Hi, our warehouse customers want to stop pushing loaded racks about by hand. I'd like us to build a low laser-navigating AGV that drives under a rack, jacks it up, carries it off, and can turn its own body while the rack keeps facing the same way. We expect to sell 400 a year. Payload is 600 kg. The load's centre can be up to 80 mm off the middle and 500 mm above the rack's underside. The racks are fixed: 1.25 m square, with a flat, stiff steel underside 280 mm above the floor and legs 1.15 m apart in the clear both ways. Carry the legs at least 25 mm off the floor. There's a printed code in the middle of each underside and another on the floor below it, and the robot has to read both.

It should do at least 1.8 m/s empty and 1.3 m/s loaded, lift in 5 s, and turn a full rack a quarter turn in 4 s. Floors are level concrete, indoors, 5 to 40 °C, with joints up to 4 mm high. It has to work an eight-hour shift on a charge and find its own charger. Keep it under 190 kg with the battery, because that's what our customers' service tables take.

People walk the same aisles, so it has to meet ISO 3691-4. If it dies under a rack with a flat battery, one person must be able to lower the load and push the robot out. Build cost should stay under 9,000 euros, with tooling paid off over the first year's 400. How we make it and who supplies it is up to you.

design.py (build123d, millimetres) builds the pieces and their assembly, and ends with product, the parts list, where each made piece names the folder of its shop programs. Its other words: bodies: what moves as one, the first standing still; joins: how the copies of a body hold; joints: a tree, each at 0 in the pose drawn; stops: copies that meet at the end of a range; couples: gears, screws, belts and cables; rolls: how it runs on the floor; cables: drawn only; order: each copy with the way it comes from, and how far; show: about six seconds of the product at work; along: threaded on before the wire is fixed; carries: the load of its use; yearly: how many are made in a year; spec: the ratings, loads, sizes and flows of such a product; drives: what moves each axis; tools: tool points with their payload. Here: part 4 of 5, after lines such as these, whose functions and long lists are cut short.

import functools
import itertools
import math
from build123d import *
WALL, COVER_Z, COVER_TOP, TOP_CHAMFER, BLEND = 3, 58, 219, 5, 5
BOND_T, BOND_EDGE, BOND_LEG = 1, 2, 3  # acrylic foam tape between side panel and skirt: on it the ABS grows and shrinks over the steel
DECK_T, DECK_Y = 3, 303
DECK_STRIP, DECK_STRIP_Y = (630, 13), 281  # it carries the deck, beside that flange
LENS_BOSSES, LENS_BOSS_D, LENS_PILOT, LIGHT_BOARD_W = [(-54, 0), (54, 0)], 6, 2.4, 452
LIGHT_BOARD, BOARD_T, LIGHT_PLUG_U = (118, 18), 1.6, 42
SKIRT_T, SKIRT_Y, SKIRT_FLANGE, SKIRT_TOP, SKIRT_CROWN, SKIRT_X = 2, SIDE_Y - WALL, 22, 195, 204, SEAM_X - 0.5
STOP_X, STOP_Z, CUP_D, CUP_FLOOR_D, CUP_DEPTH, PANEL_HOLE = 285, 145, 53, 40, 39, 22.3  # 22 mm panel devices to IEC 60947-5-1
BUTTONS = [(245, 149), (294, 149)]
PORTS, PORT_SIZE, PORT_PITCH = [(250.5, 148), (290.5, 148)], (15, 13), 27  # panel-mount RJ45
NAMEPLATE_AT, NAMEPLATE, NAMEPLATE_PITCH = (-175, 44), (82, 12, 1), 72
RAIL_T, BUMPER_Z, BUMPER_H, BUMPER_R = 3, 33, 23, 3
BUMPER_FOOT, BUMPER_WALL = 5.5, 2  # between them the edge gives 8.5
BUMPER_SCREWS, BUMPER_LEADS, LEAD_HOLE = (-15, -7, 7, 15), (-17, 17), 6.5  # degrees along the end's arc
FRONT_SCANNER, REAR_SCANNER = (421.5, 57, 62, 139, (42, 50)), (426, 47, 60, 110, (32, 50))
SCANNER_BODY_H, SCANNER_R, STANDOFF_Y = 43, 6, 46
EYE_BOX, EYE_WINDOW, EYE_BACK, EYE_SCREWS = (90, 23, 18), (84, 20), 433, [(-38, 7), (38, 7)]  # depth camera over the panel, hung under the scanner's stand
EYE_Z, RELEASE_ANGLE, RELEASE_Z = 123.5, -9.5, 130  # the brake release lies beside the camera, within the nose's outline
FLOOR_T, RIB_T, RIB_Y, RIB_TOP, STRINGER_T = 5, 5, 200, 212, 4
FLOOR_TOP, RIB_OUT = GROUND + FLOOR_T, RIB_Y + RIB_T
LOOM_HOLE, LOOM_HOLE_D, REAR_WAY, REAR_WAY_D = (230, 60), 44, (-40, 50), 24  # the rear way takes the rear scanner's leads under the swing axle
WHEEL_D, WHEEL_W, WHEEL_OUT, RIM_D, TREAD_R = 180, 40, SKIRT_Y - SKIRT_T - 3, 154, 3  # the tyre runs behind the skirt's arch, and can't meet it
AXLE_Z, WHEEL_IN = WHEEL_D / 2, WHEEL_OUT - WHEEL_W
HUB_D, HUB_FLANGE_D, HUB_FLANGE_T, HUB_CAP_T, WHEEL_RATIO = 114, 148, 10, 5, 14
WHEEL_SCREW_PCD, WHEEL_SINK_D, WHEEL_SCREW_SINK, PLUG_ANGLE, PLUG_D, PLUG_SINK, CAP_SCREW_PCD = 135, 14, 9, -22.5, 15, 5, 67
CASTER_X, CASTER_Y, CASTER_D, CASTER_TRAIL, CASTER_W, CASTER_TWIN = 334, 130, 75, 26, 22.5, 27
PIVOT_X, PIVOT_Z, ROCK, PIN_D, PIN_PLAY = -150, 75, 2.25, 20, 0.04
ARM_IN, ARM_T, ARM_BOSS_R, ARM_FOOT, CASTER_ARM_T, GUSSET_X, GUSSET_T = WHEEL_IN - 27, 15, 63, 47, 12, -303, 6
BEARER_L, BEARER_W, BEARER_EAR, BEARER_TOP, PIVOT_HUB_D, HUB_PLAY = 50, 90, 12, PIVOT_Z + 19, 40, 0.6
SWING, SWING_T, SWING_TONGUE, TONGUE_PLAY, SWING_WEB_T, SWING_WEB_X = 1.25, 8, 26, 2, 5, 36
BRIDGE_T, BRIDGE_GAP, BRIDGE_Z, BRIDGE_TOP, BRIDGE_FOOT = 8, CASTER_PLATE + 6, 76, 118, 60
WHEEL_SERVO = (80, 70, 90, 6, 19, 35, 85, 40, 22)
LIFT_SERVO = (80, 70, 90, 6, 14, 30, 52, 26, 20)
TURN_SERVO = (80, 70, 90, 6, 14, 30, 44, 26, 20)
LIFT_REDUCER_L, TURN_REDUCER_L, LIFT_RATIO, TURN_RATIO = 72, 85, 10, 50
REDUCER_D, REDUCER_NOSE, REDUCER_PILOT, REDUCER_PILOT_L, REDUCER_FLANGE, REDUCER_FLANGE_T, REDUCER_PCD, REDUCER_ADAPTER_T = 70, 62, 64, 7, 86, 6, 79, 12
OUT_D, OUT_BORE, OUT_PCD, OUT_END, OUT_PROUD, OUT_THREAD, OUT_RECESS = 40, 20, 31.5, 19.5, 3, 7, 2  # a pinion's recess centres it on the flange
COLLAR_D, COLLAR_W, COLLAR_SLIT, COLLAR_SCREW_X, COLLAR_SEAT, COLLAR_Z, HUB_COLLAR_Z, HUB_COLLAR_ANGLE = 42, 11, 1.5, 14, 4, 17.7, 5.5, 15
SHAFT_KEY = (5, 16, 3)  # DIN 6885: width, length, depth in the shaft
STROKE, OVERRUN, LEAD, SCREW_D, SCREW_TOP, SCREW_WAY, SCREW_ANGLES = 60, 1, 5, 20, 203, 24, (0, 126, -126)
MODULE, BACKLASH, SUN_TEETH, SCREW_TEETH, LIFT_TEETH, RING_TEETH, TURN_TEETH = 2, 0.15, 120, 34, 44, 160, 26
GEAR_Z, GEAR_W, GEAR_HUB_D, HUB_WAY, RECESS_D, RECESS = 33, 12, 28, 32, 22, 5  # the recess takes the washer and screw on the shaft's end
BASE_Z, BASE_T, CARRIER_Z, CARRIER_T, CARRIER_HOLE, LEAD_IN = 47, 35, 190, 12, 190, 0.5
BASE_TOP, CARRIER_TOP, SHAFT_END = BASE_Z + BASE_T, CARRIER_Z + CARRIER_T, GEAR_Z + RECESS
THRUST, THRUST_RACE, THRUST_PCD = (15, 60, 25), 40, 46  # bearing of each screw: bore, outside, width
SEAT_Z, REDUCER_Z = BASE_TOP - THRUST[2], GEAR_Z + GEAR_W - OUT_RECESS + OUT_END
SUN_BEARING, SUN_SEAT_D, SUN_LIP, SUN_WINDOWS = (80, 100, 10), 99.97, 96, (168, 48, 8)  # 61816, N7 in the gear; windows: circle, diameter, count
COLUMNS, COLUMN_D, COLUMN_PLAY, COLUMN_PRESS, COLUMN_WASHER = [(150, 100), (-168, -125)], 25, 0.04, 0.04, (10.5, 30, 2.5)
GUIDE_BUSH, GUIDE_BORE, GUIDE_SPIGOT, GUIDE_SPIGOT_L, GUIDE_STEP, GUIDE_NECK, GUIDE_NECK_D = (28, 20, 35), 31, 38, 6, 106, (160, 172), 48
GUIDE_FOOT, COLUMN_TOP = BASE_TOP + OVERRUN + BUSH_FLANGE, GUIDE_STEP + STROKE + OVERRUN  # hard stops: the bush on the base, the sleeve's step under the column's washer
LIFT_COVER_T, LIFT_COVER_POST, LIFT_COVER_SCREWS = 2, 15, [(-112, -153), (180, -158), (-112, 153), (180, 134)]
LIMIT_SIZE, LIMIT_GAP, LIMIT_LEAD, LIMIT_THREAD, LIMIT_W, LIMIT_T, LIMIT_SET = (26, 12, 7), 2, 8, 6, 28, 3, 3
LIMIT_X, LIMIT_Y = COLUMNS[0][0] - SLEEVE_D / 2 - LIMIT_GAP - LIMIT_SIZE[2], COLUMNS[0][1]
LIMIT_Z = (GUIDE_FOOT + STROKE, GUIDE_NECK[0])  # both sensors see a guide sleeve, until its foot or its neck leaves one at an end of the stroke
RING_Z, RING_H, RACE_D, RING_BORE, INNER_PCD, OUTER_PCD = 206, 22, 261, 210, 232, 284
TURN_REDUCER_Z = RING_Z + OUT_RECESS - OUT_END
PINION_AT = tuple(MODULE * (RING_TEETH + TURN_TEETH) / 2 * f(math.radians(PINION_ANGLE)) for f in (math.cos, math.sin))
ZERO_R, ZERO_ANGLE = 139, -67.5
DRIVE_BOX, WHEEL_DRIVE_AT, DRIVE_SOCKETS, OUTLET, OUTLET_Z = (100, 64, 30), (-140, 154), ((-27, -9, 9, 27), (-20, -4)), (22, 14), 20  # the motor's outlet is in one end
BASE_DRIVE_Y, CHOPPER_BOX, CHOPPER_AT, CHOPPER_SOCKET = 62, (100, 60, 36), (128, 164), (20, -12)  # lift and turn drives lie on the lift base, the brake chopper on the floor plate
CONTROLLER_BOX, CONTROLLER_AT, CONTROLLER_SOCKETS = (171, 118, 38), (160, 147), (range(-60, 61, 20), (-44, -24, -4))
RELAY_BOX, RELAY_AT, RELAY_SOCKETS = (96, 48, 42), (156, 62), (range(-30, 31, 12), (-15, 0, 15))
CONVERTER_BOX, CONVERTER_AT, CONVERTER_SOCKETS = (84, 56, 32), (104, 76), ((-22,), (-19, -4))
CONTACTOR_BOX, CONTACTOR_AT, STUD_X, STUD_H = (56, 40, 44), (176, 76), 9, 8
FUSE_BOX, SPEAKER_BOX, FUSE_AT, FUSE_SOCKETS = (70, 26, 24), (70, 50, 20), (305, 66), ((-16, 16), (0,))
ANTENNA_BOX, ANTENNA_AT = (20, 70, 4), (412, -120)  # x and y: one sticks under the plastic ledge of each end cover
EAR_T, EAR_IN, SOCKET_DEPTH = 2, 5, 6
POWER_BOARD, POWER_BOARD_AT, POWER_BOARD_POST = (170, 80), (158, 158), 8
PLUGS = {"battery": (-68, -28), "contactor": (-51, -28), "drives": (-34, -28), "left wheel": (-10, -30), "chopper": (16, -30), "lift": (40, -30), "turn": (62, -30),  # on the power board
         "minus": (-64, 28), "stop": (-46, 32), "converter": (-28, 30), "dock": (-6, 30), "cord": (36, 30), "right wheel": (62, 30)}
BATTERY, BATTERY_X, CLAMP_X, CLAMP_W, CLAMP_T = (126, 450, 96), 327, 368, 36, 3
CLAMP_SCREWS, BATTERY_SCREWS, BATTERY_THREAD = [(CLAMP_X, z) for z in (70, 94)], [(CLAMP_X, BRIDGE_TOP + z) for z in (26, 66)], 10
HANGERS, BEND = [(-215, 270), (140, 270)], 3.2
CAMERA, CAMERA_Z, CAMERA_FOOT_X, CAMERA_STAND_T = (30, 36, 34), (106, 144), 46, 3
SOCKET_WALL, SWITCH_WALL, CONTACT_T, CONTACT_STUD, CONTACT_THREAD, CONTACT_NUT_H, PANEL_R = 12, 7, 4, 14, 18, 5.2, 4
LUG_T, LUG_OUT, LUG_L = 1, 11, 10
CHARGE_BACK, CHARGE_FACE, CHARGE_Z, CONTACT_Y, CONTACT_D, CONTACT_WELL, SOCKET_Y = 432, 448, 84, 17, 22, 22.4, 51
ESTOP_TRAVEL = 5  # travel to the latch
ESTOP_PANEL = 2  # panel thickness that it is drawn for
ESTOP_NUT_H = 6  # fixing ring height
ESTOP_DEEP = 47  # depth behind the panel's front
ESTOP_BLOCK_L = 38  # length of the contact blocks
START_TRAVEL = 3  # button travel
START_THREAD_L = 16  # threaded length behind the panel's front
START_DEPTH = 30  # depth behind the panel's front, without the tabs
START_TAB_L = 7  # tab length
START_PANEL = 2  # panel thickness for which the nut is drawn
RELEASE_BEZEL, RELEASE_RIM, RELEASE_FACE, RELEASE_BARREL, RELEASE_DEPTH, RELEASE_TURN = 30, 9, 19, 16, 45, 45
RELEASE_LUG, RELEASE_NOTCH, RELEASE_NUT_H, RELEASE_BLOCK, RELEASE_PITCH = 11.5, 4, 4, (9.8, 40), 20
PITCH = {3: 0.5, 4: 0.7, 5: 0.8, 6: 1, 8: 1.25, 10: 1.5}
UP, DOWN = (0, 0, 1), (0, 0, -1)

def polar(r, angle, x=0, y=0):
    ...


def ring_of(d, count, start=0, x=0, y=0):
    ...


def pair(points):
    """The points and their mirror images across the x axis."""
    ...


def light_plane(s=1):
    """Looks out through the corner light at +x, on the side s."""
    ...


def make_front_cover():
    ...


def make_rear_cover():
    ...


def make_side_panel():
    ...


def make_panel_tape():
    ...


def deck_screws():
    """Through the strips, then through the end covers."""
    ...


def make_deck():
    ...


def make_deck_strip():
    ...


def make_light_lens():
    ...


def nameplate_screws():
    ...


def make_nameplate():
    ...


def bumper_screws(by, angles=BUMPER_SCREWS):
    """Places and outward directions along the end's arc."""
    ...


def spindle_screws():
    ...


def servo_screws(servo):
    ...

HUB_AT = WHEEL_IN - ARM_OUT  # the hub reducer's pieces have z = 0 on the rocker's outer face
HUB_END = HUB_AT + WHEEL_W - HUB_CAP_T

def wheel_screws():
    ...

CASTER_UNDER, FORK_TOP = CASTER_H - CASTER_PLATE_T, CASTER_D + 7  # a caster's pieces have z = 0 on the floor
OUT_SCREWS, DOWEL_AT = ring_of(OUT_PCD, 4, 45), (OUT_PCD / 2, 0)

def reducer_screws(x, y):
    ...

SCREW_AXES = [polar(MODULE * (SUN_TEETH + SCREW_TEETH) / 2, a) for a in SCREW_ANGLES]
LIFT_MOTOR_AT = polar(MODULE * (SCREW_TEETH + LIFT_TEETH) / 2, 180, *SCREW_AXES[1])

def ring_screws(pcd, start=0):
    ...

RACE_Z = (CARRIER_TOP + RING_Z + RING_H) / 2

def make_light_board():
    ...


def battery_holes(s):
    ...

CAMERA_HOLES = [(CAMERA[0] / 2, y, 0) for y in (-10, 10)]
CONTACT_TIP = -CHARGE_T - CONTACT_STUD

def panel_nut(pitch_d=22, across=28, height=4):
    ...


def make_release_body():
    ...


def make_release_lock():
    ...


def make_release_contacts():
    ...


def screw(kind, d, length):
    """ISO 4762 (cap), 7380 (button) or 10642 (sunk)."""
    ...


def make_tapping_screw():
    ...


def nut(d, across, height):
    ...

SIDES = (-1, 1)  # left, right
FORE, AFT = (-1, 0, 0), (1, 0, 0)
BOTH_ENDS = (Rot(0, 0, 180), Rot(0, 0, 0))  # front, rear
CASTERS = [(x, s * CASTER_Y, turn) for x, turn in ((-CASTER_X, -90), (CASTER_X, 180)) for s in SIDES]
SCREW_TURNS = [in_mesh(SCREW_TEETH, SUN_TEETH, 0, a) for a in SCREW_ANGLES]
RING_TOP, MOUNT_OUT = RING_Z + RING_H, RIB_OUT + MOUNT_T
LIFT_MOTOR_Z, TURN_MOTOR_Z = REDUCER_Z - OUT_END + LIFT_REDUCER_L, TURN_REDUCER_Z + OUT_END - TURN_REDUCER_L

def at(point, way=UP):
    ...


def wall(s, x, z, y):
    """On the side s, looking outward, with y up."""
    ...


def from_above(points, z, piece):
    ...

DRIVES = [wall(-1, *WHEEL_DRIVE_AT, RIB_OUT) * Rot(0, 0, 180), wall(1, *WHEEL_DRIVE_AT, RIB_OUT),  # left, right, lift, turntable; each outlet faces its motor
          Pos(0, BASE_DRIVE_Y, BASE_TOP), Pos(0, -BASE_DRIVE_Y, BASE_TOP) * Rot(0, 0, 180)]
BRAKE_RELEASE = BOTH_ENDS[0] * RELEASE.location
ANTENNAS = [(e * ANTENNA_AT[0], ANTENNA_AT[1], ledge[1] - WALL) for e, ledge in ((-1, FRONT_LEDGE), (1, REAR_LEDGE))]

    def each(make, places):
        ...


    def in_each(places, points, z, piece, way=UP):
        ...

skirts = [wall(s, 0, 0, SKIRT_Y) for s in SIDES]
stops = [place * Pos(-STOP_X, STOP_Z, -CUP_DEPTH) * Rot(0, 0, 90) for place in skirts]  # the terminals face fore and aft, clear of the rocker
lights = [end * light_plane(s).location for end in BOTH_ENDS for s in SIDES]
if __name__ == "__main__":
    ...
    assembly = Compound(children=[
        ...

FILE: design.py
        skirts[1] * Pos(NAMEPLATE_AT) * make_nameplate(),  # Nameplate-1
        *in_each(skirts[1:], nameplate_screws(), NAMEPLATE[2], screw("button", 3, 6)),  # Nameplate screw
        *in_each(skirts[1:], nameplate_screws(), -SKIRT_T, nut(3, 5.5, 2.4), DOWN),  # Nameplate nut
        BOTH_ENDS[0] * make_front_cover(),  # Front cover-1
        BOTH_ENDS[1] * make_rear_cover(),  # Rear cover-1
        BRAKE_RELEASE * make_release_body(),  # Brake release body-1
        BRAKE_RELEASE * make_release_lock(),  # Brake release lock-1
        BRAKE_RELEASE * at((0, 0, -WALL - 0.12), DOWN) * panel_nut(height=RELEASE_NUT_H),  # Brake release nut-1
        BRAKE_RELEASE * make_release_contacts(),  # Brake release contacts-1
        *each(make_light_lens, lights),  # Light lens
        *in_each(lights, [(0, 0)], LIGHT_BOARD_W - BOARD_T, make_light_board()),  # Light board
        *in_each(lights, LENS_BOSSES, LIGHT_BOARD_W - BOARD_T, make_tapping_screw(), DOWN),  # Light board screw
        *each(make_panel_tape, [place * half for place in skirts for half in (Pos(0, 0, 0), Pos(0, 0, BOND_T) * Rot(0, 180, 0))]),  # Panel tape
        *each(make_side_panel, [wall(s, 0, 0, 0) for s in SIDES]),  # Side panel
        *from_above(pair([(0, DECK_STRIP_Y)]), COVER_TOP - WALL, make_deck_strip()),  # Deck strip
        Pos(0, 0, COVER_TOP) * make_deck(),  # Deck-1
        *from_above(deck_screws(), COVER_TOP + DECK_T, screw("sunk", 4, 12)),  # Deck screw
    ])


# ---------------------------------------------------------------- product

def n(name, last, first=1):
    """The names of copies."""
    return [f"{name}-{k}" for k in range(first, last + 1)]


def nth(name, k, count=1):
    """The k-th set of count copies, from k = 0."""
    return n(name, (k + 1) * count, k * count + 1)


def one(*names):
    return [f"{name}-1" for name in names]


def made(material, finish, *names, **more):
    return {name: {"folder": name.lower().replace(" ", "_"), "material": material, "finish": finish, **more} for name in names}


def unit(what, material, parts):
    """A bought unit; parts: name to (finish, grams, threads...)."""
    return {name: {"bought": what, "material": material, "finish": finish, "grams": grams, **({"threads": sum(threads, [])} if threads else {})} for name, (finish, grams, *threads) in parts.items()}


def threads(points, d, run, male=False, pitch=None):
    """Threads that start at the points and go on by run."""
    return [{"male": male, "d": d, "pitch": pitch or PITCH[d], "from": list(p), "to": [a + b for a, b in zip(p, run)]} for p in points]


def on(points, z):
    return [(x, y, z) for x, y in points]


def put(copies, way=UP, travel=40, **more):
    return {"put": [copies] if isinstance(copies, str) else copies, "from": list(way), "travel": travel, **more}


def put_both(name, count=1, travel=40, inward=1, first=0):
    """Left and right copies, each from its own side."""
    return [put(nth(name, first + k, count), (0, s * inward, 0), travel) for k, s in enumerate(SIDES)]


def group(name, first, *steps):
    return {"group": name, "steps": [{"put": [first] if isinstance(first, str) else first}, *steps]}


def hinge(name, base, moves, point, axis, **more):
    return {"name": name, "type": "hinge", "on": base, "moves": moves, "at": list(point), "axis": list(axis), **more}


def servo_parts(name, k=0):
    return [f"{name} motor {part}-{k + 1}" for part in ("stator", "rotor", "brake", "encoder")]


def servo_unit(name, what, grams, encoder="17 bit magnetic encoder", torque=""):
    return unit(f"{what}, 48 V, 3000 rpm, with 24 V spring brake{torque} and {encoder}", "steel", {f"{name} motor {part}": (finish, g) for (part, finish), g in zip((("stator", "black paint"), ("rotor", "bright steel"), ("brake", "grey paint"), ("encoder", "black plastic")), grams)})


def collar_thread(z):
    return threads([(COLLAR_SCREW_X, -COLLAR_SLIT / 2, z)], 4, (0, -12, 0))


def reducer_unit(name, ratio, length, servo, grams, output):
    back = OUT_END - length
    return unit(f"planetary reducer 64 with output flange, ratio {ratio}, {length} long, {output}", "steel", {
        f"{name} reducer case": ("blackened steel", grams, threads(on(reducer_screws(0, 0), 0), 4, (0, 0, -REDUCER_FLANGE_T)), threads(on(servo_screws(servo), back), servo[3], (0, 0, REDUCER_ADAPTER_T))),
        f"{name} reducer input": ("bright steel", 110, collar_thread(back + COLLAR_Z)),
        f"{name} reducer output": ("bright steel", 340, threads(on(OUT_SCREWS, OUT_END), 5, (0, 0, -OUT_THREAD)))})


def post_unit(name, d, height, stud, grams):
    return unit(f"hexagon standoff M{d} x {height}, male and female", "brass", {name: ("nickel", grams, threads([(0, 0, 0)], d, (0, 0, -stud), True), threads([(0, 0, height)], d, (0, 0, -min(height - 2, 10))))})


def barrel(length, pitch=1.5):
    return threads([(0, 0, 0)], 22, (0, 0, -length), True, pitch)


SIDE_NAMES, Y_AXIS, LEFT = ("left", "right"), (0, 1, 0), (0, -1, 0)
CASTER_NAMES = [f"{end} {side} caster" for end in ("front", "rear") for side in SIDE_NAMES]
JACKS = [f"lift screw {k + 1}" for k in range(len(SCREW_AXES))]
BLACK, DARK = "#222326 paint", "#38393c paint"
SCREWS = {  # class 10.9, set with medium thread-locker wherever they go into metal
    "ISO4762 M3x40": ["Scanner screw"], "ISO4762 M4x12": ["Collar screw"], "ISO4762 M5x10": ["Swing keeper screw"], "ISO4762 M5x12": ["Keeper screw"],
    "ISO4762 M6x16": ["Lift motor screw", "Turn motor screw", "Sleeve screw"], "ISO4762 M6x20": ["Wheel motor screw", "Ball nut screw"], "ISO4762 M6x25": ["Spindle screw"], "ISO4762 M6x50": ["Lift base screw"],
    "ISO4762 M8x14": ["Caster screw"], "ISO4762 M8x25": ["Slewing ring screw"], "ISO4762 M8x30": ["Wheel screw"], "ISO4762 M10x25": ["Column screw"],
    "ISO7380 M3x6": ["Board screw", "Nameplate screw"], "ISO7380 M3x8": ["Limit sensor screw", "Camera screw", "Depth camera screw", "Port screw"],
    "ISO7380 M4x6": ["Module screw", "Control module screw", "Power module screw", "House roof screw"],
    "ISO7380 M4x8": ["Safety edge screw", "Zero flag screw", "Lift cover screw", "Tray screw", "Hanger screw", "Stand screw"],
    "ISO7380 M4x10": ["Ledge screw"], "ISO7380 M4x12": ["Limit bracket screw", "Camera stand screw", "Base drive screw"],
    "ISO7380 M6x8": ["Clamp screw"], "ISO7380 M6x12": ["Pinion screw", "Battery screw"], "ISO7380 M6x16": ["Bearer side screw"], "ISO7380 M6x35": ["Thrust bearing screw"], "ISO7380 M8x12": ["Wheel plug"],
    "ISO10642 M4x10": ["Hub cap screw", "Mounting plate screw", "Skirt screw", "House foot screw"], "ISO10642 M4x12": ["Deck screw"], "ISO10642 M4x20": ["Lift reducer screw", "Turn reducer screw"],
    "ISO10642 M5x16": ["Bumper cap screw", "Charge block screw", "Lift pinion screw"], "ISO10642 M5x30": ["Turn pinion screw"], "ISO10642 M6x16": ["Bearer foot screw"], "ISO10642 M8x20": ["Adapter screw", "Load plate screw"],
    "TAPPING 2.9x9.5": ["Light board screw"], "ISO4032 M3": ["Nameplate nut"], "ISO4032 M6": ["Contact nut"], "CLINCH M4": ["Clinch nut"], "ISO2338 5x10": ["Pinion dowel"]}
DARK_SCREWS = {"Wheel screw": "#55565a paint", "Wheel plug": "#55565a paint", "Hub cap screw": "#55565a paint", "Port screw": "blackened steel", "Deck screw": "blackened steel", "Load plate screw": "blackened steel", "Lift cover screw": "blackened steel", "Turn pinion screw": "blackened steel"}
BUSH_METAL = "mild steel strip with sintered bronze and PTFE lining"
STOP = "emergency stop button 22 mm, 30 mm head, twist release, 2 NC"

pieces = {
    **made("mild steel S235", BLACK, "Stringer", "Bumper rail", "Stop cup"),
    **made("structural steel S355", BLACK, "Floor plate", "Side rib", "Cross rib", "Rib brace", "Bulkhead", "Caster bridge", "Rocker arm", "Caster arm", "Rocker gusset", "Rocker hub", "Swing plate", "Swing web", "Swing hub", "Adapter ring", "Wheel rim"),
    **made("structural steel S355", "zinc steel", "Carrier"),
    **made("mild steel S235", "zinc steel", "Pin keeper", "Base post"),
    **made("steel DC01", "zinc steel", "Front stand", "Rear stand", "Battery clamp", "Camera stand", "Limit bracket", "Reducer spacer"),
    **made("steel DC01", BLACK, "Left skirt", "Right skirt"),
    **made("alloy steel 42CrMo4", "ground steel", "Rocker pin", "Swing pin", "Guide column"),
    **made("alloy steel 42CrMo4", "blackened steel", "Sun gear"),  # bought quenched and tempered
    **made("case-hardening steel 16MnCr5", "blackened steel", "Screw gear", "Lift pinion", "Turn pinion"),
    **made("aluminium 6061-T6", "aluminium", "Lift base", "Sun hub", "Nut sleeve", "Guide sleeve"),
    **made("aluminium 6061-T6", "black anodised", "Rocker bearer", "Control plate", "Power plate"),
    **made("aluminium 6061-T6", DARK, "Load plate"),
    **made("aluminium 6061-T6", BLACK, "Hub cap"),
    **made("aluminium 5052-H32", DARK, "Deck", "Lift cover"),
    **made("aluminium 5052-H32", "aluminium", "Nameplate", "Deck strip"),
    **made("aluminium 5052-H32", BLACK, "Loom tray", "Wheel house"),
    **made("ABS", "#b4b5b8 paint", "Front cover", "Rear cover"),
    **made("ABS", "#808184 paint", "Side panel"),
    **made("PC", "#00e5ff plastic", "Light lens"),
    **made("acrylic", "clear", "Camera window"),
    **made("TPU", "#b8561c plastic", "Tread"),
    **made("acetal (POM)", "black plastic", "Bumper cap", "Charge block"),
    **made("brass C360", "nickel", "Charge contact", threads=threads([(0, 0, CONTACT_TIP)], 6, (0, 0, CONTACT_THREAD), True)),
    **made("FR4", "green plastic", "Power board", "Light board"),
    **made("foam", "black rubber", "Panel tape"),  # double-sided acrylic foam tape
    **{name: {"bought": size, **({"finish": DARK_SCREWS[name]} if name in DARK_SCREWS else {})} for size, names in SCREWS.items() for name in names},
    **servo_unit("Wheel", "servo motor 750 W, 2.39 N m, flange 80", (1650, 600, 600, 130), "safety sin/cos encoder, SIL 2, two outlets", " of 1.3 to 1.6 N m"),  # a stronger brake could make a full rack nod
    **servo_unit("Lift", "flat servo motor 400 W, 1.27 N m, flange 80", (1050, 350, 450, 90)),
    **servo_unit("Turn", "flat servo motor 200 W, 0.64 N m, flange 80", (820, 260, 450, 90)),
    **reducer_unit("Lift", LIFT_RATIO, LIFT_REDUCER_L, LIFT_SERVO, 750, "15 N m, taper roller bearings for 2.3 kN"),
    **reducer_unit("Turn", TURN_RATIO, TURN_REDUCER_L, TURN_SERVO, 1100, "40 N m, 64 N m peak, taper roller bearings for 2.3 kN"),
    **unit(f"planetary wheel hub reducer, two stages, ratio {WHEEL_RATIO}, 500 kg wheel load", "steel", {
        "Hub reducer spindle": ("blackened steel", 1500, threads(on(spindle_screws(), 0), 6, (0, 0, HUB_AT - 1))),
        "Hub reducer sun shaft": ("bright steel", 190, collar_thread(HUB_COLLAR_Z)),
        "Hub reducer housing": ("blackened steel", 1450, threads(on(wheel_screws(), HUB_AT), 8, (0, 0, HUB_FLANGE_T)), threads(on(ring_of(CAP_SCREW_PCD, 6), HUB_END), 4, (0, 0, -6.5))),
        "Hub bearing inner ring": ("ground steel", 160), "Hub bearing outer ring": ("ground steel", 140), "Hub seal": ("black rubber", 35)}),
    **unit("twin-wheel swivel castor 75 x 50, polyurethane, plate 94 x 94, 250 kg", "steel", {"Caster plate": ("zinc steel", 520), "Caster fork": ("blackened steel", 480), "Caster wheel": ("#b0a200 plastic", 170)}),
    **unit("ball screw and nut 20 x 5, thread 121 long, 15.2 kN, journal 15 with keyway", "bearing steel", {"Ball screw": ("bright steel", 330, threads([(0, 0, SHAFT_END + 0.5)], 6, (0, 0, 14))), "Ball nut": ("grey steel", 338)}),
    **unit("two-row axial angular contact ball bearing 15 x 60 x 25, sealed, to screw on, 17.9 kN", "bearing steel 100Cr6", {"Thrust bearing outer ring": ("ground steel", 350), "Thrust bearing inner ring": ("ground steel", 80)}),
    **unit("ball bearing 61816, 80 x 100 x 10, sealed", "bearing steel 100Cr6", {"Sun bearing inner ring": ("ground steel", 80), "Sun bearing outer ring": ("ground steel", 70)}),
    **unit("four-point ball slewing bearing 210 x 324 x 26, sealed, 160 outer teeth of module 2", "alloy steel 42CrMo4", {
        "Slewing inner ring": ("blackened steel", 3100),
        "Slewing gear ring": ("blackened steel", 4250, threads(on(ring_screws(OUTER_PCD), RING_TOP), 8, (0, 0, -16)), threads([(*polar(ZERO_R, ZERO_ANGLE), RING_Z)], 4, (0, 0, 10)))}),
    **unit("flanged composite bush 20 x 23 x 16.5, flange 30", BUSH_METAL, {"Rocker bush": ("tin-plated steel", 16), "Swing bush": ("tin-plated steel", 16)}),
    **unit("flanged composite bush 25 x 28 x 21.5, flange 35", BUSH_METAL, {"Guide bush": ("tin-plated steel", 24)}),
    **unit("parallel key DIN6885 A 5 x 5 x 16, steel C45", "steel C45", {"Shaft key": ("bright steel", 2.9)}),
    **unit("large washer ISO 7093-1 M10, hardened, 300 HV", "steel", {"Stop washer": ("zinc steel", 12)}),
    **unit("heavy washer DIN 6340 M6, 6.4 x 17 x 3, hardened, 350 HV", "steel", {"Pinion washer": ("blackened steel", 4.6)}),
    **unit("polyurethane stop buffer 20 x 15, 90 Shore A, one stud M6", "rubber PU", {"Rocker buffer": ("black rubber", 12, threads([(0, 0, 0)], 6, (0, 0, -FLOOR_T), True))}),
    **unit("safety edge 23 x 16, EPDM on an aluminium foot, switches after 2, gives 8.5, two channels, 8.2 kohm, 24 V", "rubber EPDM", {"Safety edge": ("#2b2b2d rubber", 280, [t for p, way in bumper_screws(-RAIL_T) for t in threads([p], 4, [BUMPER_FOOT * v for v in way])])}),
    **unit("rubber grommet 44 x 36 x 5", "rubber", {"Grommet": ("black rubber", 7)}),
    **unit("nylon loom hanger 38 x 41, with brass insert M4", "PA6", {"Loom hanger": ("black plastic", 7, threads([(0, 0, 0)], 4, (0, -5, 0)))}),
    **post_unit("Lift cover post", 4, LIFT_COVER_POST, 8, 5), **post_unit("Ledge post", 4, SCANNER_BODY_H - WALL, 8, 14), **post_unit("Board post", 3, POWER_BOARD_POST, 6, 2),
    **unit("lithium nickel manganese cobalt battery 48 V 35 Ah, 91 cells 21700, tested to IEC 62619, 60 A, 100 A for 10 s, with protection, management board and thermistors", "steel", {"Battery": ("#2f4f7a paint", 11000, *(threads(battery_holes(s), 6, (0, -s * BATTERY_THREAD, 0)) for s in SIDES))}),
    **unit("servo drive 48 V, 20 A, 50 A peak, CANopen, safe torque off, relay to short the windings, brake output 24 V 1 A with release input", "aluminium", {"Servo drive": ("black anodised", 280)}),
    **unit("brake chopper 48 V with its resistor, opens at 57 V, 60 A peak, 4 kJ a stop", "aluminium", {"Brake chopper": ("aluminium", 450)}),
    **unit("mobile robot controller 24 V 15 W, with gyro, CAN, Ethernet switch, Wi-Fi, amplifier and lamp outputs", "aluminium", {"Controller": ("#4a4d52 paint", 750)}),
    **unit("configurable safety relay 24 V 6 W, two channels, for stop buttons, safety edges, scanners and two sin/cos encoders, with speed and ramp monitor, two analogue inputs, second supply input and manual reset", "PA6",
           {"Safety relay": ("#e0b400 plastic", 330)}),
    **unit("DC converter 48 V to 24 V, 150 W", "aluminium", {"Converter": ("aluminium", 260)}),
    **unit("sealed DC contactor 48 V 100 A, coil 24 V 3 W, with terminal cover", "PA6", {"Contactor": ("black plastic", 130), "Contactor cover": ("black plastic", 5)}),
    **unit("fuse holder with MIDI fuse 58 V 70 A", "PA6", {"Main fuse": ("black plastic", 45)}),
    **unit("cased speaker 8 ohm 3 W", "ABS", {"Speaker": ("black plastic", 60)}),
    **unit("self-adhesive Wi-Fi antenna 2.4 and 5 GHz", "ABS", {"Antenna": ("black plastic", 20)}),
    **unit("code camera 24 V 3 W, Ethernet, with ring light", "aluminium", {"Code camera": ("black anodised", 90, threads(CAMERA_HOLES, 3, (-6, 0, 0)))}),
    **unit("depth camera 5 V 3 W, USB", "aluminium", {"Depth camera": ("#101012 plastic", 75, threads([(x, EYE_BOX[1] / 2, z) for x, z in EYE_SCREWS], 3, (0, -6, 0)))}),
    **unit("flat inductive sensor 24 V, 4 mm on all metals, PNP", "PBT", {"Limit sensor": ("#d97a1a plastic", 8, threads([(0, 0, 0)], 3, (0, 0, LIMIT_THREAD)))}),
    **unit("inductive sensor M8 x 1, 24 V, 1.5 mm, PNP, with its lock nut", "stainless steel 304", {"Zero sensor": ("stainless steel", 16, threads([(0, 0, 0)], 8, (0, 0, CARRIER_T), True, 1))}),
    **unit("safety laser scanner 24 V 4 W, protective field 3 m, two OSSD outputs, 30 m for navigation on Ethernet", "aluminium", {"Front scanner": ("#b4b5b8 paint", 230), "Front scanner head": ("#101012 plastic", 50)}),
    **unit("safety laser scanner 24 V 3 W, protective field 3 m, two OSSD outputs, 10 m on Ethernet", "aluminium", {"Rear scanner": ("#b4b5b8 paint", 170), "Rear scanner head": ("#101012 plastic", 50)}),
    **unit(STOP, "pa6", {"Stop button body": ("black plastic", 14, barrel(13)), "Stop button head": ("#e3141b plastic", 9), "Stop button contacts": ("grey plastic", 28),
                        "Stop button nut": ("grey plastic", 4, threads([(0, 0, -ESTOP_PANEL)], 22, (0, 0, -ESTOP_NUT_H), pitch=1.5))}),
    **unit("panel push button 22 mm, momentary, flush, 5 A, lit 24 V", "stainless steel 304", {
        "Start button body": ("stainless steel", 28.8, barrel(START_THREAD_L, 1)), "Start button cap": ("#4fe08a plastic", 4.8), "Start button nut": ("nickel", 5, threads([(0, 0, -START_PANEL)], 22, (0, 0, -3), pitch=1))}),
    **unit("panel key switch 22 mm, 3 positions, spring return, 2 NO each way", "pa6", {
        "Brake release body": ("black plastic", 12, barrel(RELEASE_BARREL)), "Brake release lock": ("chrome", 18), "Brake release contacts": ("grey plastic", 36),
        "Brake release nut": ("grey plastic", 3, threads([(0, 0, 0)], 22, (0, 0, RELEASE_NUT_H), pitch=1.5))}),
    **unit("angled ring terminal M6, for 2.5 mm2", "copper", {"Cable lug": ("tin", 2)}),
    **unit("charging socket 22 mm, five poles: plus, minus and pilot, 58 V 20 A, and a rescue supply of 24 V", "zinc", {"Charge socket": ("nickel", 30, barrel(16))}),
    **unit("rotary main switch 22 mm, 58 V 10 A, on the battery's enable line", "pa6", {"Main switch": ("black plastic", 32, barrel(16))}),
    **unit("ring nut M22 x 1.5 for panel devices", "pa6", {"Panel nut": ("grey plastic", 3, threads([(0, 0, 0)], 22, (0, 0, 4), pitch=1.5))}),
    **unit("panel-mount RJ45 socket with dust cap", "PVC", {"Service port": ("#222326 plastic", 12, threads([(s * PORT_PITCH / 2, 0, 0) for s in SIDES], 3, (0, 0, -7)))}),
}

bodies = {
    "frame": ["Floor plate-1"],
    "carrier": [*one("Carrier", "Slewing inner ring", "Zero sensor", "Lift cover", "Reducer spacer", "Turn reducer case", "Turn motor stator", "Turn motor brake", "Turn motor encoder"),
                *n("Ball nut", 3), *n("Nut sleeve", 3), *n("Ball nut screw", 18), *n("Guide sleeve", 2), *n("Guide bush", 2), *n("Sleeve screw", 20),
                *n("Slewing ring screw", 8), *n("Turn reducer screw", 8), *n("Turn motor screw", 4), *n("Lift cover post", 4), *n("Lift cover screw", 4)],
    **{name: [f"{piece}-{k + 1}" for piece in ("Ball screw", "Thrust bearing inner ring", "Shaft key", "Screw gear", "Pinion washer", "Pinion screw")] for k, name in enumerate(JACKS)},
    "sun gear": one("Sun gear", "Sun bearing outer ring"),
    "lift pinion": [*one("Lift pinion", "Lift reducer output", "Pinion dowel"), *n("Lift pinion screw", 4)],
    "lift rotor": one("Lift motor rotor", "Lift reducer input", "Collar screw"),
    "turntable": [*one("Load plate", "Camera window", "Adapter ring", "Slewing gear ring", "Zero flag screw"), *n("Adapter screw", 8), *n("Load plate screw", 8)],
    "turn pinion": [*one("Turn pinion", "Turn reducer output"), "Pinion dowel-2", *n("Turn pinion screw", 4)],
    "turn rotor": [*one("Turn motor rotor", "Turn reducer input"), "Collar screw-2"],
    "swing axle": [*one("Swing plate", "Swing hub"), *n("Swing web", 2), *n("Swing bush", 2), *n("Caster plate", 4, 3), *n("Caster screw", 16, 9)],
    "brake release": one("Brake release lock"),
}

joints = [
    {"name": "lift", "type": "slide", "on": "frame", "moves": "carrier", "at": [*COLUMNS[0], GUIDE_FOOT + GUIDE_BUSH[1] / 2], "axis": list(UP), "range": [-OVERRUN, STROKE + OVERRUN]},
    hinge("turntable", "carrier", "turntable", (0, 0, RACE_Z), UP),
    hinge("turn pinion", "carrier", "turn pinion", (*PINION_AT, TURN_REDUCER_Z), UP),
    hinge("turn rotor", "carrier", "turn rotor", (*PINION_AT, TURN_MOTOR_Z), UP),
    *(hinge(name, "frame", name, (*axis, SEAT_Z + THRUST[2] / 2), UP) for name, axis in zip(JACKS, SCREW_AXES)),
    hinge("sun gear", "frame", "sun gear", (0, 0, GEAR_Z + SUN_BEARING[2] / 2), UP),
    hinge("lift pinion", "frame", "lift pinion", (*LIFT_MOTOR_AT, REDUCER_Z), UP),
    hinge("lift rotor", "frame", "lift rotor", (*LIFT_MOTOR_AT, LIFT_MOTOR_Z), UP),
    hinge("swing axle", "frame", "swing axle", (CASTER_X, 0, PIVOT_Z), AFT, range=[-SWING, SWING], holds_by="load"),  # the floor sets it, through both casters
    hinge("brake release", "frame", "brake release", BRAKE_RELEASE.position, (*polar(1, RELEASE_ANGLE), 0), range=[-RELEASE_TURN, RELEASE_TURN]),
]
couples = [
    *({"follows": name, "drive": "lift", "ratio": -360 / LEAD, "between": [f"Ball screw-{k + 1}", f"Ball nut-{k + 1}"], "unit": True} for k, name in enumerate(JACKS)),
    *({"follows": "sun gear", "drive": name, "ratio": -SCREW_TEETH / SUN_TEETH, "between": ["Sun gear-1", f"Screw gear-{k + 1}"]} for k, name in enumerate(JACKS)),
    {"follows": "lift pinion", "drive": JACKS[1], "ratio": -SCREW_TEETH / LIFT_TEETH, "between": ["Lift pinion-1", "Screw gear-2"]},
    {"follows": "lift rotor", "drive": "lift pinion", "ratio": LIFT_RATIO, "between": one("Lift reducer input", "Lift reducer output"), "unit": True},
    {"follows": "turn pinion", "drive": "turntable", "ratio": -RING_TEETH / TURN_TEETH, "between": one("Turn pinion", "Slewing gear ring")},
    {"follows": "turn rotor", "drive": "turn pinion", "ratio": TURN_RATIO, "between": one("Turn reducer input", "Turn reducer output"), "unit": True},
]
drives = [  # the drives' current limits keep the lift within its ball screws and stops, and the turntable within its reducer; the wheels pull with their peak, and brake with their rated torque at most
    {"joint": "lift", "by": servo_parts("Lift")[:2], "rated": 9000, "peak": 12000, "speed": 16.7, "brake": True},
    {"joint": "turntable", "by": servo_parts("Turn")[:2], "rated": 175, "peak": 300, "speed": 45, "brake": True},
]
stops = [{"joint": "lift", "at": -OVERRUN, "between": one("Guide bush", "Lift base")}, {"joint": "lift", "at": STROKE + OVERRUN, "between": one("Guide sleeve", "Stop washer")},
         *({"joint": "swing axle", "at": -s * SWING, "between": ["Swing plate-1", rib]} for s, rib in zip(SIDES, n("Side rib", 2)))]
joins = [
    *([a, "Floor plate-1", "weld"] for a in (*n("Side rib", 2), *n("Rib brace", 4), *n("Bumper rail", 2), *n("Cross rib", 2), *n("Caster bridge", 2), "Bulkhead-1")),  # MAG fillet welds: unbroken between the cross ribs, stitched elsewhere
    *([a, b, "weld"] for a in n("Side rib", 2) for b in (*n("Cross rib", 2), *n("Caster bridge", 2), "Bulkhead-1")),
    *([a, b, "weld"] for a in n("Swing web", 2) for b in one("Swing plate", "Swing hub")), *([a, "Swing hub-1", "press"] for a in n("Swing bush", 2)),
    *([a, b, "press"] for a, b in zip(n("Pinion dowel", 2), one("Lift reducer output", "Turn reducer output"))),
    *([a, b, "press"] for a, b in zip(n("Guide bush", 2), n("Guide sleeve", 2))),  # bushes are sold oversize, and drawn as they sit
    *([a, "Lift base-1", "press"] for a in (*n("Base post", 6), *n("Guide column", 2), "Sun hub-1")),
    [*one("Camera window", "Load plate"), "glue"], [*one("Sun bearing inner ring", "Sun hub"), "press"], [*one("Sun bearing outer ring", "Sun gear"), "press"],
    *([*one(f"{name} reducer input", f"{name} motor rotor"), "clamp"] for name in ("Lift", "Turn")),
    *([a, f"{end} cover-1", "glue"] for k, end in enumerate(("Front", "Rear")) for a in nth("Light lens", k, 2) + nth("Antenna", k)),
]
for k, (s, side) in enumerate(zip(SIDES, SIDE_NAMES)):
    own = lambda *names: [f"{name}-{k + 1}" for name in names]
    skirt_name = f"{side.capitalize()} skirt-1"
    bodies[f"{side} rocker"] = [*own("Rocker arm", "Caster arm", "Rocker gusset", "Rocker hub", "Wheel motor stator", "Wheel motor brake", "Wheel motor encoder", "Hub reducer spindle", "Hub bearing inner ring", "Caster plate"),
                                *nth("Rocker bush", k, 2), *nth("Wheel motor screw", k, 4), *nth("Spindle screw", k, 8), *nth("Caster screw", k, 4)]
    bodies[f"{side} wheel"] = [*own("Wheel rim", "Tread", "Hub reducer housing", "Hub bearing outer ring", "Hub seal", "Hub cap"), *nth("Wheel screw", k, 8), *nth("Wheel plug", k, 2), *nth("Hub cap screw", k, 6)]
    bodies[f"{side} rotor"] = [*own("Wheel motor rotor", "Hub reducer sun shaft"), f"Collar screw-{k + 3}"]
    joints += [hinge(f"{side} rocker", "frame", f"{side} rocker", (PIVOT_X, s * (RIB_OUT + BEARER_W / 2), PIVOT_Z), Y_AXIS, range=[-ROCK, ROCK], holds_by="load"),  # not the payload but the floor sets it, through wheel and caster
               hinge(f"{side} wheel", f"{side} rocker", f"{side} wheel", (0, s * (WHEEL_IN + WHEEL_W / 2), AXLE_Z), Y_AXIS),
               hinge(f"{side} rotor", f"{side} rocker", f"{side} rotor", (0, s * ARM_IN, AXLE_Z), Y_AXIS)]
    couples.append({"follows": f"{side} rotor", "drive": f"{side} wheel", "ratio": -WHEEL_RATIO, "between": own("Hub reducer sun shaft", "Hub reducer housing"), "unit": True})
    drives.insert(k, {"joint": f"{side} wheel", "by": servo_parts("Wheel", k)[:2], "rated": 31, "peak": 77, "speed": 1285, "brake": True})
    stops += [{"joint": f"{side} rocker", "at": end, "between": [*own("Rocker arm"), buffer]} for end, buffer in zip((-ROCK, ROCK), nth("Rocker buffer", k, 2))]
    joins += [*([a, *own("Side rib"), "weld"] for a in own("Stringer") + nth("Rib brace", k, 2)), *([*own(a, "Rocker arm"), "weld"] for a in ("Caster arm", "Rocker gusset", "Rocker hub")), [*own("Rocker gusset", "Caster arm"), "weld"],
              *([a, *own("Rocker hub"), "press"] for a in nth("Rocker bush", k, 2)), [*own("Hub reducer sun shaft", "Wheel motor rotor"), "clamp"], [*own("Tread", "Wheel rim"), "overmould"],
              [*own("Stop cup"), skirt_name, "weld"], *([a, *own("Loom tray"), "press"] for a in nth("Clinch nut", k, 2)), [*own("Grommet", "Side rib"), "snap"],
              *([a, *own("Wheel house"), "press"] for a in nth("Clinch nut", k + 2, 2)), *([a, skirt_name, "press"] for a in nth("Clinch nut", k + 2, 4)),
              *([a, b, "glue"] for a in nth("Panel tape", k, 2) for b in (skirt_name, *own("Side panel")))]
    for name, piece, point, way, travel in ((f"{side} stop button", "Stop button head", (s * STOP_X, s * SKIRT_Y, STOP_Z), -s, ESTOP_TRAVEL), (("start button", "reset button")[k], "Start button cap", (-BUTTONS[k][0], SKIRT_Y, BUTTONS[k][1]), -1, START_TRAVEL)):
        bodies[name] = own(piece)
        joints.append({"name": name, "type": "slide", "on": "frame", "moves": name, "at": list(point), "axis": [0, way, 0], "range": [0, travel]})
for k, (name, (x, y, turn)) in enumerate(zip(CASTER_NAMES, CASTERS)):
    bodies[name] = [f"Caster fork-{k + 1}"]
    joints.append(hinge(name, f"{SIDE_NAMES[k]} rocker" if k < 2 else "swing axle", name, (x, y, FORK_TOP), UP))
    for j, s in enumerate(SIDES):
        bodies[f"{name} wheel {j + 1}"] = [f"Caster wheel-{2 * k + j + 1}"]
        joints.append(hinge(f"{name} wheel {j + 1}", name, f"{name} wheel {j + 1}", (*polar(s * CASTER_TWIN / 2, turn + 90, *polar(CASTER_TRAIL, turn, x, y)), CASTER_D / 2), (round(v) for v in (*polar(1, turn + 90), 0))))


def drive_steps(name, k, way, *spacer):
    """A reducer with its dowel and its motor, and its pinion; way is where the output flange faces."""
    back = [-v for v in way]
    return [group(f"{name} drive", one(*(f"{name} reducer {part}" for part in ("case", "input", "output"))), put(nth("Pinion dowel", k), way, 10),
                  put(servo_parts(name), back), put(n(f"{name} motor screw", 4), back, 110), put(nth("Collar screw", k), LEFT), *(put(ring, way) for ring in spacer)),
            put(f"@{name} drive", back, 60), put(n(f"{name} reducer screw", 8), way), put(one(f"{name} pinion"), way), put(n(f"{name} pinion screw", 4), way)]


def jack_steps(k):
    own = lambda *names: [f"{name}-{k + 1}" for name in names]
    return [put(own("Thrust bearing outer ring", "Thrust bearing inner ring")), put(nth("Thrust bearing screw", k, 3)),
            group(f"jack {k + 1}", own("Ball screw", "Ball nut"), put(own("Nut sleeve"), UP, 80), put(nth("Ball nut screw", k, 6), DOWN)), put(f"@jack {k + 1}", UP, 60),
            {"put": own("Shaft key"), "path": [[*polar(SHAFT_KEY[2] + 1, SCREW_TURNS[k]), 0], [0, 0, -40]]}]


def guide_steps(k):
    return [group(f"guide {k + 1}", nth("Guide sleeve", k), put(nth("Guide bush", k), DOWN, 25)), put(f"@guide {k + 1}", UP, 100), put(nth("Stop washer", k)), put(nth("Column screw", k + 2), UP, 60)]


def rocker_steps(k, s):
    own, out, inward = lambda *names: [f"{name}-{k + 1}" for name in names], (0, s, 0), (0, -s, 0)
    hub = own("Hub reducer spindle", "Hub reducer sun shaft", "Hub reducer housing", "Hub seal", "Hub bearing inner ring", "Hub bearing outer ring")
    wrench = polar(1, HUB_COLLAR_ANGLE + 90)
    return [
        group(f"rocker {k + 1}", own("Rocker arm"), put(own("Rocker hub"), inward, 70), put(own("Caster arm")), put(own("Rocker gusset"), DOWN),
              *(put(a, (0, e, 0), 25) for a, e in zip(nth("Rocker bush", k, 2), SIDES)), put(hub, out), put(nth("Spindle screw", k, 8), inward),
              put(servo_parts("Wheel", k), inward, 50), put(nth("Wheel motor screw", k, 4), inward, 160), put(f"Collar screw-{k + 3}", (-s * wrench[0], 0, wrench[1]), 75)),
        {"put": [f"@rocker {k + 1}"], "path": [[0, 0, BEARER_TOP - ARM_FOOT + 0.5], [0, s * 260, 0]]},
        put(own("Rocker pin"), out, 110), put(own("Pin keeper"), DOWN, 3, path=[[0, 0, -3], [0, s * 40, 0]]), put(nth("Keeper screw", k, 2), out)]


def wheel_steps(k, s):
    out = (0, s, 0)
    return [group(f"wheel house {k + 1}", nth("Wheel house", k), put(nth("Clinch nut", k + 2, 2), UP, 10)), put(f"@wheel house {k + 1}", out, 70),
            put(nth("House foot screw", k, 2), DOWN, 20), put(nth("House roof screw", k, 2), DOWN, 200),
            group(f"wheel {k + 1}", nth("Wheel rim", k), {"put": nth("Tread", k), "in_place": "poured"}), put(f"@wheel {k + 1}", out, 50),  # it is moulded onto its rim, and has no way in
            put(nth("Wheel screw", k, 8), out), put(nth("Wheel plug", k, 2), out), put(nth("Hub cap", k), out), put(nth("Hub cap screw", k, 6), out)]


def door_steps(k, s):
    own, out, inward = lambda *names: [f"{name}-{k + 1}" for name in names], (0, s, 0), (0, -s, 0)
    fittings = [put(n("Start button body", 2) + n("Start button cap", 2), out), put(n("Start button nut", 2), inward), put("Nameplate-1", out), put(n("Nameplate screw", 2), out), put(n("Nameplate nut", 2), inward)] if k else [put(n("Service port", 2), inward), put(n("Port screw", 4), out)]
    return [group(f"door {k + 1}", f"{SIDE_NAMES[k].capitalize()} skirt-1", put(own("Stop cup"), inward), put(nth("Clinch nut", k + 2, 4), UP, 10), put(own("Stop button body", "Stop button head"), out, 60),
                  put(own("Stop button nut"), inward), put(own("Stop button contacts"), inward), *fittings, put(nth("Panel tape", k, 2), out), put(own("Side panel"), out, 70)), put(f"@door {k + 1}", out, 120), put(nth("Skirt screw", k, 4), DOWN, 20)]


def cover_steps(k, name, way):
    outward = [-v for v in (*polar(1, RELEASE_ANGLE), 0)]
    steps = [put(nth("Antenna", k), DOWN, 20)] + ([] if k else [put(one("Brake release body", "Brake release lock"), outward, 50), *(put(a, [-v for v in outward]) for a in one("Brake release nut", "Brake release contacts"))])
    for j, s in enumerate(SIDES):
        inward, m = [way[0] * -v for v in light_plane(s).z_dir], 2 * k + j
        steps += [put(nth("Light lens", m), inward, 30), put(nth("Light board", m), inward, 20), put(nth("Light board screw", m, 2), inward, 20)]
    return [group(f"{name} cover", one(f"{name} cover"), *steps), put(f"@{name} cover", way, 160), put(nth("Ledge screw", k, 2), UP, 20), put(one(f"{name} scanner", f"{name} scanner head"), UP, 90), put(nth("Scanner screw", k, 4), UP, 90)]


# Service. Each door comes off sideways after four screws from below, with deck, plate and rack in place: the right one opens all fuses, the left one controller and
#   safety relay. For the battery the plate is turned across; the rear scanner comes off its pegs, the rear cover slides out from under the deck, and without the two
#   ledge posts and its own four screws the battery leaves rearward. The lift comes out upward as one unit, after the rockers.
order = [
    {"put": ["Floor plate-1"]}, put(n("Side rib", 2)), put([*n("Cross rib", 2), "Bulkhead-1"], UP, 200), *put_both("Rib brace", 2, 130), put(n("Caster bridge", 2), UP, 200), put(n("Stringer", 2)),
    *(put(nth(name, k), way) for name in ("Bumper rail", "Safety edge") for k, way in enumerate((FORE, AFT))),
    *(put(f"Safety edge screw-{4 * k + j + 1}", [e * v for v in way], 20) for k, e in enumerate((1, -1)) for j, (_, way) in enumerate(bumper_screws(0))),
    put(n("Rocker buffer", 4), UP, 20), *put_both("Grommet", 1, 20),
    *put_both("Rocker bearer", 1, 130), *put_both("Bearer side screw", 4, 30, -1), put(n("Bearer foot screw", 4), DOWN, 20),
    put("Brake chopper-1", UP, 100), put(n("Module screw", 10, 9), UP, 100),
    put("Control plate-1", LEFT, 130), put("Power plate-1", Y_AXIS, 130), *put_both("Mounting plate screw", 4, 130),
    put(one("Controller", "Safety relay"), LEFT, 130), put(n("Control module screw", 6), LEFT, 130), put(one("Converter", "Contactor", "Contactor cover"), Y_AXIS, 130), put(n("Power module screw", 4), Y_AXIS, 130),
    put(n("Board post", 5), Y_AXIS, 130), put("Power board-1", Y_AXIS, 130), put(n("Board screw", 5), Y_AXIS, 130),
    group("sun", "Sun hub-1", put(one("Sun bearing inner ring", "Sun bearing outer ring")), put("Sun gear-1")),
    group("cameras", "Camera stand-1", put(n("Code camera", 2), FORE), put(n("Camera screw", 4), AFT, 20)),
    group("limit switches", "Limit bracket-1", put(n("Limit sensor", 2), AFT, 15), put(n("Limit sensor screw", 2), FORE, 15)),
    group("carrier", "Carrier-1", put("Zero sensor-1", DOWN), *drive_steps("Turn", 1, UP, "Reducer spacer-1")),
    group("slewing bearing", one("Slewing inner ring", "Slewing gear ring"), put("Zero flag screw-1", DOWN, 20)),
    # Each screw gear goes in at the tooth that leaves the carrier level, 0.15 a tooth; then the sleeves' screws are tightened.
    group("lift", "Lift base-1", put(n("Base post", 6), DOWN, 20), put("@sun", DOWN), put(n("Guide column", 2)), put(n("Column screw", 2), DOWN), *drive_steps("Lift", 0, DOWN),
          put("@cameras", UP, 60), put(n("Camera stand screw", 2), UP, 20), put(n("Servo drive", 4, 3)), put(n("Base drive screw", 4)), put("@limit switches"), put(n("Limit bracket screw", 2), UP, 20),
          *(step for k in range(3) for step in jack_steps(k)), *(step for k in range(2) for step in guide_steps(k)), put("@carrier", UP, 190), put(n("Sleeve screw", 20)),
          put(n("Screw gear", 3), DOWN), put(n("Pinion washer", 3), DOWN, 20), put(n("Pinion screw", 3), DOWN, 30), put("@slewing bearing"), put(n("Slewing ring screw", 8))),
    put("@lift", UP, 210), put(n("Lift base screw", 6), UP, 200),
    *(step for k, s in enumerate(SIDES) for step in rocker_steps(k, s)),
    group("swing axle", "Swing hub-1", *(put(a, (e, 0, 0)) for a, e in zip(n("Swing web", 2), SIDES)), put("Swing plate-1"), *(put(a, (e, 0, 0), 25) for a, e in zip(n("Swing bush", 2), SIDES))),
    {"put": ["@swing axle"], "path": [[0, 0, 80], [200, 0, 0]]}, put("Swing pin-1", AFT, 140), {"put": ["Pin keeper-3"], "path": [[0, 0, 3], [80, 0, 0]]}, put(n("Swing keeper screw", 2), AFT),
    *(put([*nth("Caster plate", k), *nth("Caster fork", k), *nth("Caster wheel", k, 2)], DOWN, 90) for k in range(4)), put(n("Caster screw", 16), DOWN, 90),
    *put_both("Servo drive", 1, 130), put("Speaker-1", LEFT, 130), put("Main fuse-1", Y_AXIS, 130), *put_both("Module screw", 4, 130),
    *(group(f"tray {k + 1}", nth("Loom tray", k), put(nth("Clinch nut", k, 2), DOWN, 10)) for k in range(2)), *(put(f"@tray {k + 1}", (0, s, 0), 130) for k, s in enumerate(SIDES)), put(n("Tray screw", 4), UP, 20),
    *(step for k, s in enumerate(SIDES) for step in wheel_steps(k, s)), put(n("Bumper cap", 4)), put(n("Bumper cap screw", 4), DOWN, 20),
    *put_both("Loom hanger", 2, 70), put(n("Hanger screw", 4), UP, 20),
    *put_both("Battery clamp", 1, 130), *put_both("Clamp screw", 2, 130), put("Battery-1", AFT, 220), *put_both("Battery screw", 2, 110),
    group("charging panel", "Charge block-1", put(n("Charge contact", 2), FORE), *(put(nth(name, k, 2), AFT, 20) for name, k in (("Contact nut", 0), ("Cable lug", 0), ("Contact nut", 1))),
          put(one("Charge socket", "Main switch"), FORE, 60), put(n("Panel nut", 2), AFT)),
    put("@charging panel", UP, 200), put(n("Charge block screw", 2), DOWN, 20), group("front stand", "Front stand-1", put("Depth camera-1", FORE), put(n("Depth camera screw", 2), UP, 20)),
    put("@front stand", UP, 200), put("Rear stand-1", UP, 200), put(n("Stand screw", 8), UP, 20), put(n("Ledge post", 4), UP, 20),
    put(n("Deck strip", 2)), put("Deck-1"), put(n("Deck screw", 8), UP, 20), *cover_steps(0, "Front", FORE), *cover_steps(1, "Rear", AFT), put(n("Deck screw", 12, 9), UP, 20),
    put(n("Lift cover post", 4)), put("Lift cover-1", UP, 90), put(n("Lift cover screw", 4), UP, 20), put("Adapter ring-1"), put(n("Adapter screw", 8)), put("Load plate-1"), put(n("Load plate screw", 8)), put("Camera window-1", UP, 20),
    *(step for k, s in enumerate(SIDES) for step in door_steps(k, s)),
]


# ---------------------------------------------------------------- cables

def cable(d, finish, *way):
    """A cable over corner points, bent at BEND diameters; a name puts the points after it on that body."""
    body, corners, through = "frame", [], []
    for item in way:
        if isinstance(item, str):
            body = item
        else:
            corners.append((body, Vector(item)))
    runs = [(b - a).normalized() for (_, a), (_, b) in zip(corners, corners[1:])]
    for k, (body, here) in enumerate(corners):
        before, after = runs[max(k - 1, 0)], runs[min(k, len(runs) - 1)]
        reach = BEND * d * math.tan(math.radians(before.get_angle(after)) / 2)
        for point, heading in ((here - before * reach, before), (here + after * reach, after)):
            if not through or math.dist(point, through[-1][1]) > 1:
                through.append([body, [round(v, 1) for v in point], [round(v, 3) for v in heading]])
    return {"d": d, "finish": f"{finish} rubber", "through": through}


def sockets(s, place, box, grid, y):
    """The sockets of a module on the side s: rows from below, each from the front."""
    return [sorted((place[0] - s * u, s * (y + box[2] - SOCKET_DEPTH + 1), place[1] + v) for u in grid[0]) for v in grid[1]]


def out(socket, y):
    """From a socket straight across the robot, to y on the socket's side."""
    return [socket, (socket[0], math.copysign(y, socket[1]), socket[2])]


def into(socket, y):
    return out(socket, y)[::-1]


def over(socket, z):
    return [(*socket[:2], z), socket]


def channel(dx, dz, *places):
    """A run across the robot, in line with the grommets."""
    return [(LOOM_HOLE[0] + dx, y, LOOM_HOLE[1] + dz) for y in places]


def lane(y, z, *places):
    """A run along the robot, through hangers and tray."""
    return [(x, y, z) for x in places]


def shifted(point, x=0, y=0, z=0):
    return (point[0] + x, point[1] + y, point[2] + z)


def light_plug(end, s, outer):
    """A corner light's socket, and a place behind it."""
    return [(end * p.X, p.Y, p.Z) for p in (light_plane(s).from_local_coords((outer * LIGHT_PLUG_U, 0, LIGHT_BOARD_W - BOARD_T - back)) for back in (0.5, 12.5))]


def edge_lead(end, by):
    x, y, z = bumper_screws(by, BUMPER_LEADS[:1])[0][0]
    return (end * x, y, z)


def spot(place, *point):
    return tuple((place * Pos(*point)).position)


def wheel_leads(k, s):
    """Power with brake, and encoder, from angled plugs; both hang free between motor and drive."""
    top, power, signal, rocker = WHEEL_MOTOR_TOP, ARM_IN - WHEEL_SERVO[6] + 22, WHEEL_SIGNAL_Y, f"{SIDE_NAMES[k]} rocker"
    outlet = OUTLETS[k]
    return [cable(10, "black", rocker, (0, s * power, top + 6), (0, outlet[1], top + 6), "frame", shifted(outlet, 30), outlet),
            cable(5, "green", rocker, (7, s * signal, top + 4), (28, s * signal, top + 4), (28, s * 241, 145), "frame", (-52, s * 241, 163), *into(DRIVE[k][1 - k][3], 254))]


WHEEL_MOTOR_TOP, WHEEL_SIGNAL_Y = AXLE_Z + WHEEL_SERVO[0] / 2, ARM_IN - sum(WHEEL_SERVO[6:8]) - 8
CONTROL, RELAY = sockets(-1, CONTROLLER_AT, CONTROLLER_BOX, CONTROLLER_SOCKETS, MOUNT_OUT), sockets(-1, RELAY_AT, RELAY_BOX, RELAY_SOCKETS, MOUNT_OUT)
DRIVE = [[sorted(spot(place, u, v, DRIVE_BOX[2] - SOCKET_DEPTH + 1) for u in DRIVE_SOCKETS[0]) for v in DRIVE_SOCKETS[1]] for place in DRIVES]  # of each drive: the row at its edge, the inner row
OUTLETS = [spot(place, 2 * EAR_IN - DRIVE_BOX[0] / 2 + SOCKET_DEPTH - 1, 0, OUTLET_Z) for place in DRIVES]
(FUSE,), ((CONVERTER_OUT,), (CONVERTER_IN,)) = sockets(1, FUSE_AT, FUSE_BOX, FUSE_SOCKETS, RIB_OUT), sockets(1, CONVERTER_AT, CONVERTER_BOX, CONVERTER_SOCKETS, MOUNT_OUT)
BOARD = {name: (POWER_BOARD_AT[0] - u, MOUNT_OUT + POWER_BOARD_POST + BOARD_T + 0.5, POWER_BOARD_AT[1] + v) for name, (u, v) in PLUGS.items()}
MINUS, PLUS, PACK_CAN, ENABLE = ((BATTERY_X - 36 + x, BATTERY[1] / 2 - 7, BRIDGE_TOP + BATTERY[2] - 16 + z) for x, z in ((-16, -3), (16, -3), (5, 4), (-5, 4)))
STUDS, COIL = [(CONTACTOR_AT[0] + s * STUD_X, MOUNT_OUT + CONTACTOR_BOX[2] - 3, CONTACTOR_AT[1] + 2) for s in SIDES], (CONTACTOR_AT[0], MOUNT_OUT + CONTACTOR_BOX[2] - STUD_H, CONTACTOR_AT[1] - 12)
CHOPPER = shifted((*CHOPPER_AT, FLOOR_TOP), *CHOPPER_SOCKET, CHOPPER_BOX[2] - SOCKET_DEPTH + 1)
STOPS = [[(s * STOP_X + e * (ESTOP_BLOCK_L / 2 - 2), s * (SKIRT_Y - CUP_DEPTH - ESTOP_DEEP + 8), STOP_Z) for e in (-1, 1)] for s in SIDES]  # of each stop button: front and rear terminals
BUTTON_TABS, RELEASE_TERMINAL = [(-x, SKIRT_Y - START_DEPTH - START_TAB_L, z) for x, z in BUTTONS], spot(BRAKE_RELEASE, RELEASE_PITCH / 2, RELEASE_BLOCK[1] / 2 - 2, 8 - RELEASE_DEPTH)
PORT_BACKS = [(x, 28 + SKIRT_T - SKIRT_Y, z) for x, z in PORTS]
LUGS = [(CONTACT_NUT_H + LUG_L / 2 - CHARGE_BACK, s * CONTACT_Y, CHARGE_Z + LUG_OUT) for s in SIDES]
CORD, SWITCH = (20 - CHARGE_BACK - SOCKET_WALL, -SOCKET_Y, CHARGE_Z), (30 - CHARGE_BACK - SWITCH_WALL, SOCKET_Y, CHARGE_Z)
LIFT_POWER, LIFT_SIGNAL = (shifted((*LIFT_MOTOR_AT, LIFT_MOTOR_Z + LIFT_SERVO[6]), 0, -LIFT_SERVO[0] / 2 - y, z) for y, z in ((10, -13), (7, LIFT_SERVO[7] + 8)))
TURN_POWER, TURN_SIGNAL = (shifted((*PINION_AT, TURN_MOTOR_Z - TURN_SERVO[6]), x, -TURN_SERVO[0] / 2 - y, z) for x, y, z in ((0, 10, 13), (-7, 4, -TURN_SERVO[7] - 8)))
SPEEDS = [(7, s * WHEEL_SIGNAL_Y, WHEEL_MOTOR_TOP - 3) for s in SIDES]  # the wheel encoders' second outlets
ZERO, LIMITS, CAMERAS = (*polar(ZERO_R, ZERO_ANGLE), CARRIER_Z - 26), [(LIMIT_X, LIMIT_Y + LIMIT_LEAD, z) for z in LIMIT_Z], [(0, -CAMERA[1] / 2, z + 11) for z in CAMERA_Z]
FRONT_LEADS, REAR_LEADS = ([(e * spec[0], y, spec[3]) for y in (-5, 5)] for e, spec in ((-1, FRONT_SCANNER), (1, REAR_SCANNER)))  # Ethernet, OSSD
EYE, SPEAKER = (-EYE_BACK, -30, EYE_Z), (FUSE_AT[0] - 20, -RIB_OUT - SPEAKER_BOX[2], FUSE_AT[1] + 19)
AERIALS = [shifted(place, 0, -ANTENNA_BOX[1] / 2, -ANTENNA_BOX[2] / 2 - 0.5) for place in ANTENNAS]

# Rails; each lead is drawn over its jacket, without its plugs
#   48 V battery: 35 Ah pack, 60 A, 100 A for 10 s, on single cores of 10 mm2 with ring lugs, over the 70 A main fuse. The main switch lies in the pack's enable line.
#     All drives at their rated load draw 52 A. A wheel takes its 50 A only at low speed: its drive draws 36 A from the rail at most, both 72 A, for under 2 s.
#   48 V drives: from the contactor (100 A); fused 30 A for each wheel (2 x 4 mm2), 15 A for the lift, 10 A for the turntable. The rail's 4 mF fill through 100 ohm and
#     a slow fuse of 750 mA (0.54 A at first; 0.06 A2s of its 0.9). The safety relay reads pack and rail, closes the contactor at 90%, after 1 s, and gives up after 2 s.
#     The chopper burns what braking returns when the pack is full: 1.6 kJ at most.
#   48 V charge, 10 A: dock contacts and hand socket each have their own lead, diodes and 15 A fuse on the board, so that neither makes the other live.
#     The socket's pilot goes over the board to the safety relay, which holds the drives off while a cord is in.
#   24 V: converter, 6 A, fused 5 A on its 48 V side; the controller hands it on to relay, drives' logic and brakes, sensors and lights.
#   24 V rescue, 3 A: two poles of the hand socket take a portable pack. It feeds the safety relay, and through it the drives' logic and brakes, past battery and fuses.
# Drives: one for each motor (20 A, 50 A peak). Black or orange: motor and brake (2.5 mm2 for the wheels, 1 for the lift, 0.5 for the turntable); green: encoder; violet, from the safety relay:
#   two channels of safe torque off and the brakes' release, with CAN and 24 V looped through. The limit sensors go to the lift's drive, the zero sensor to the turntable's.
# Stop circuit, yellow, all in two channels to the safety relay: the stop buttons in series, each safety edge, each scanner's protective field, and each wheel's safety encoder.
#   By these encoders the relay sets the fields: 0.3 m up to 0.15 m/s, 0.6 m up to 0.5 m/s, 2.8 m above that; under a rack they are narrowed.
#   On a trip the motors brake at 0.7 m/s2, above 1.5 m/s at 1.2: 2.6 m from 2 m/s, which the robot reaches only empty, 1.8 m from 1.5 and 0.25 m from 0.5, with 0.1 s of response. The relay watches that ramp: at standstill, or at once if a wheel
#   is 0.1 m/s over it, it drops safe torque off and the spring brakes close. Stop buttons, edges and faults also open the contactor; a field's trip leaves the rail charged.
#   A field is muted only for the last 0.3 m to the dock, where the relay allows 0.05 m/s: 2 to switch, 1.5 in 30 ms and 1.8 to brake take 5.3 of the edge's 8.5.
# Brake release: the key in the nose springs back, and is wired to the safety relay alone. The relay heeds it only from standstill, with torque off; a stop button, an edge,
#   or more than 0.3 m/s closes the brakes again. Held to the right it frees wheels and turntable, and 60 N pushes the empty robot; held to the left it frees the lift,
#   and the load sinks on the motor's shorted windings, at about 1 mm/s. Both work on the rescue supply.
# Controller: scanners, code cameras and service ports on Ethernet and the depth camera on USB (blue), the pack on CAN, antennas, speaker, and two chains of two lights.
#   If the robot stalls in reverse at a floor joint, the controller draws it 0.3 m forward and crosses at 0.3 m/s.
cables = [
    cable(7, "red", *out(PLUS, 262), (318, 264, 128), *into(FUSE[1], 264)),  # battery to fuse
    cable(7, "red", *out(FUSE[0], 249), *into(BOARD["battery"], 250)),  # fuse to board
    cable(7, "red", *out(BOARD["contactor"], STUDS[1][1]), shifted(STUDS[1], 2, 0, 20), STUDS[1]),  # on to the contactor
    cable(7, "red", *out(BOARD["drives"], STUDS[0][1]), shifted(STUDS[0], 2, 0, 20), STUDS[0]),  # and back
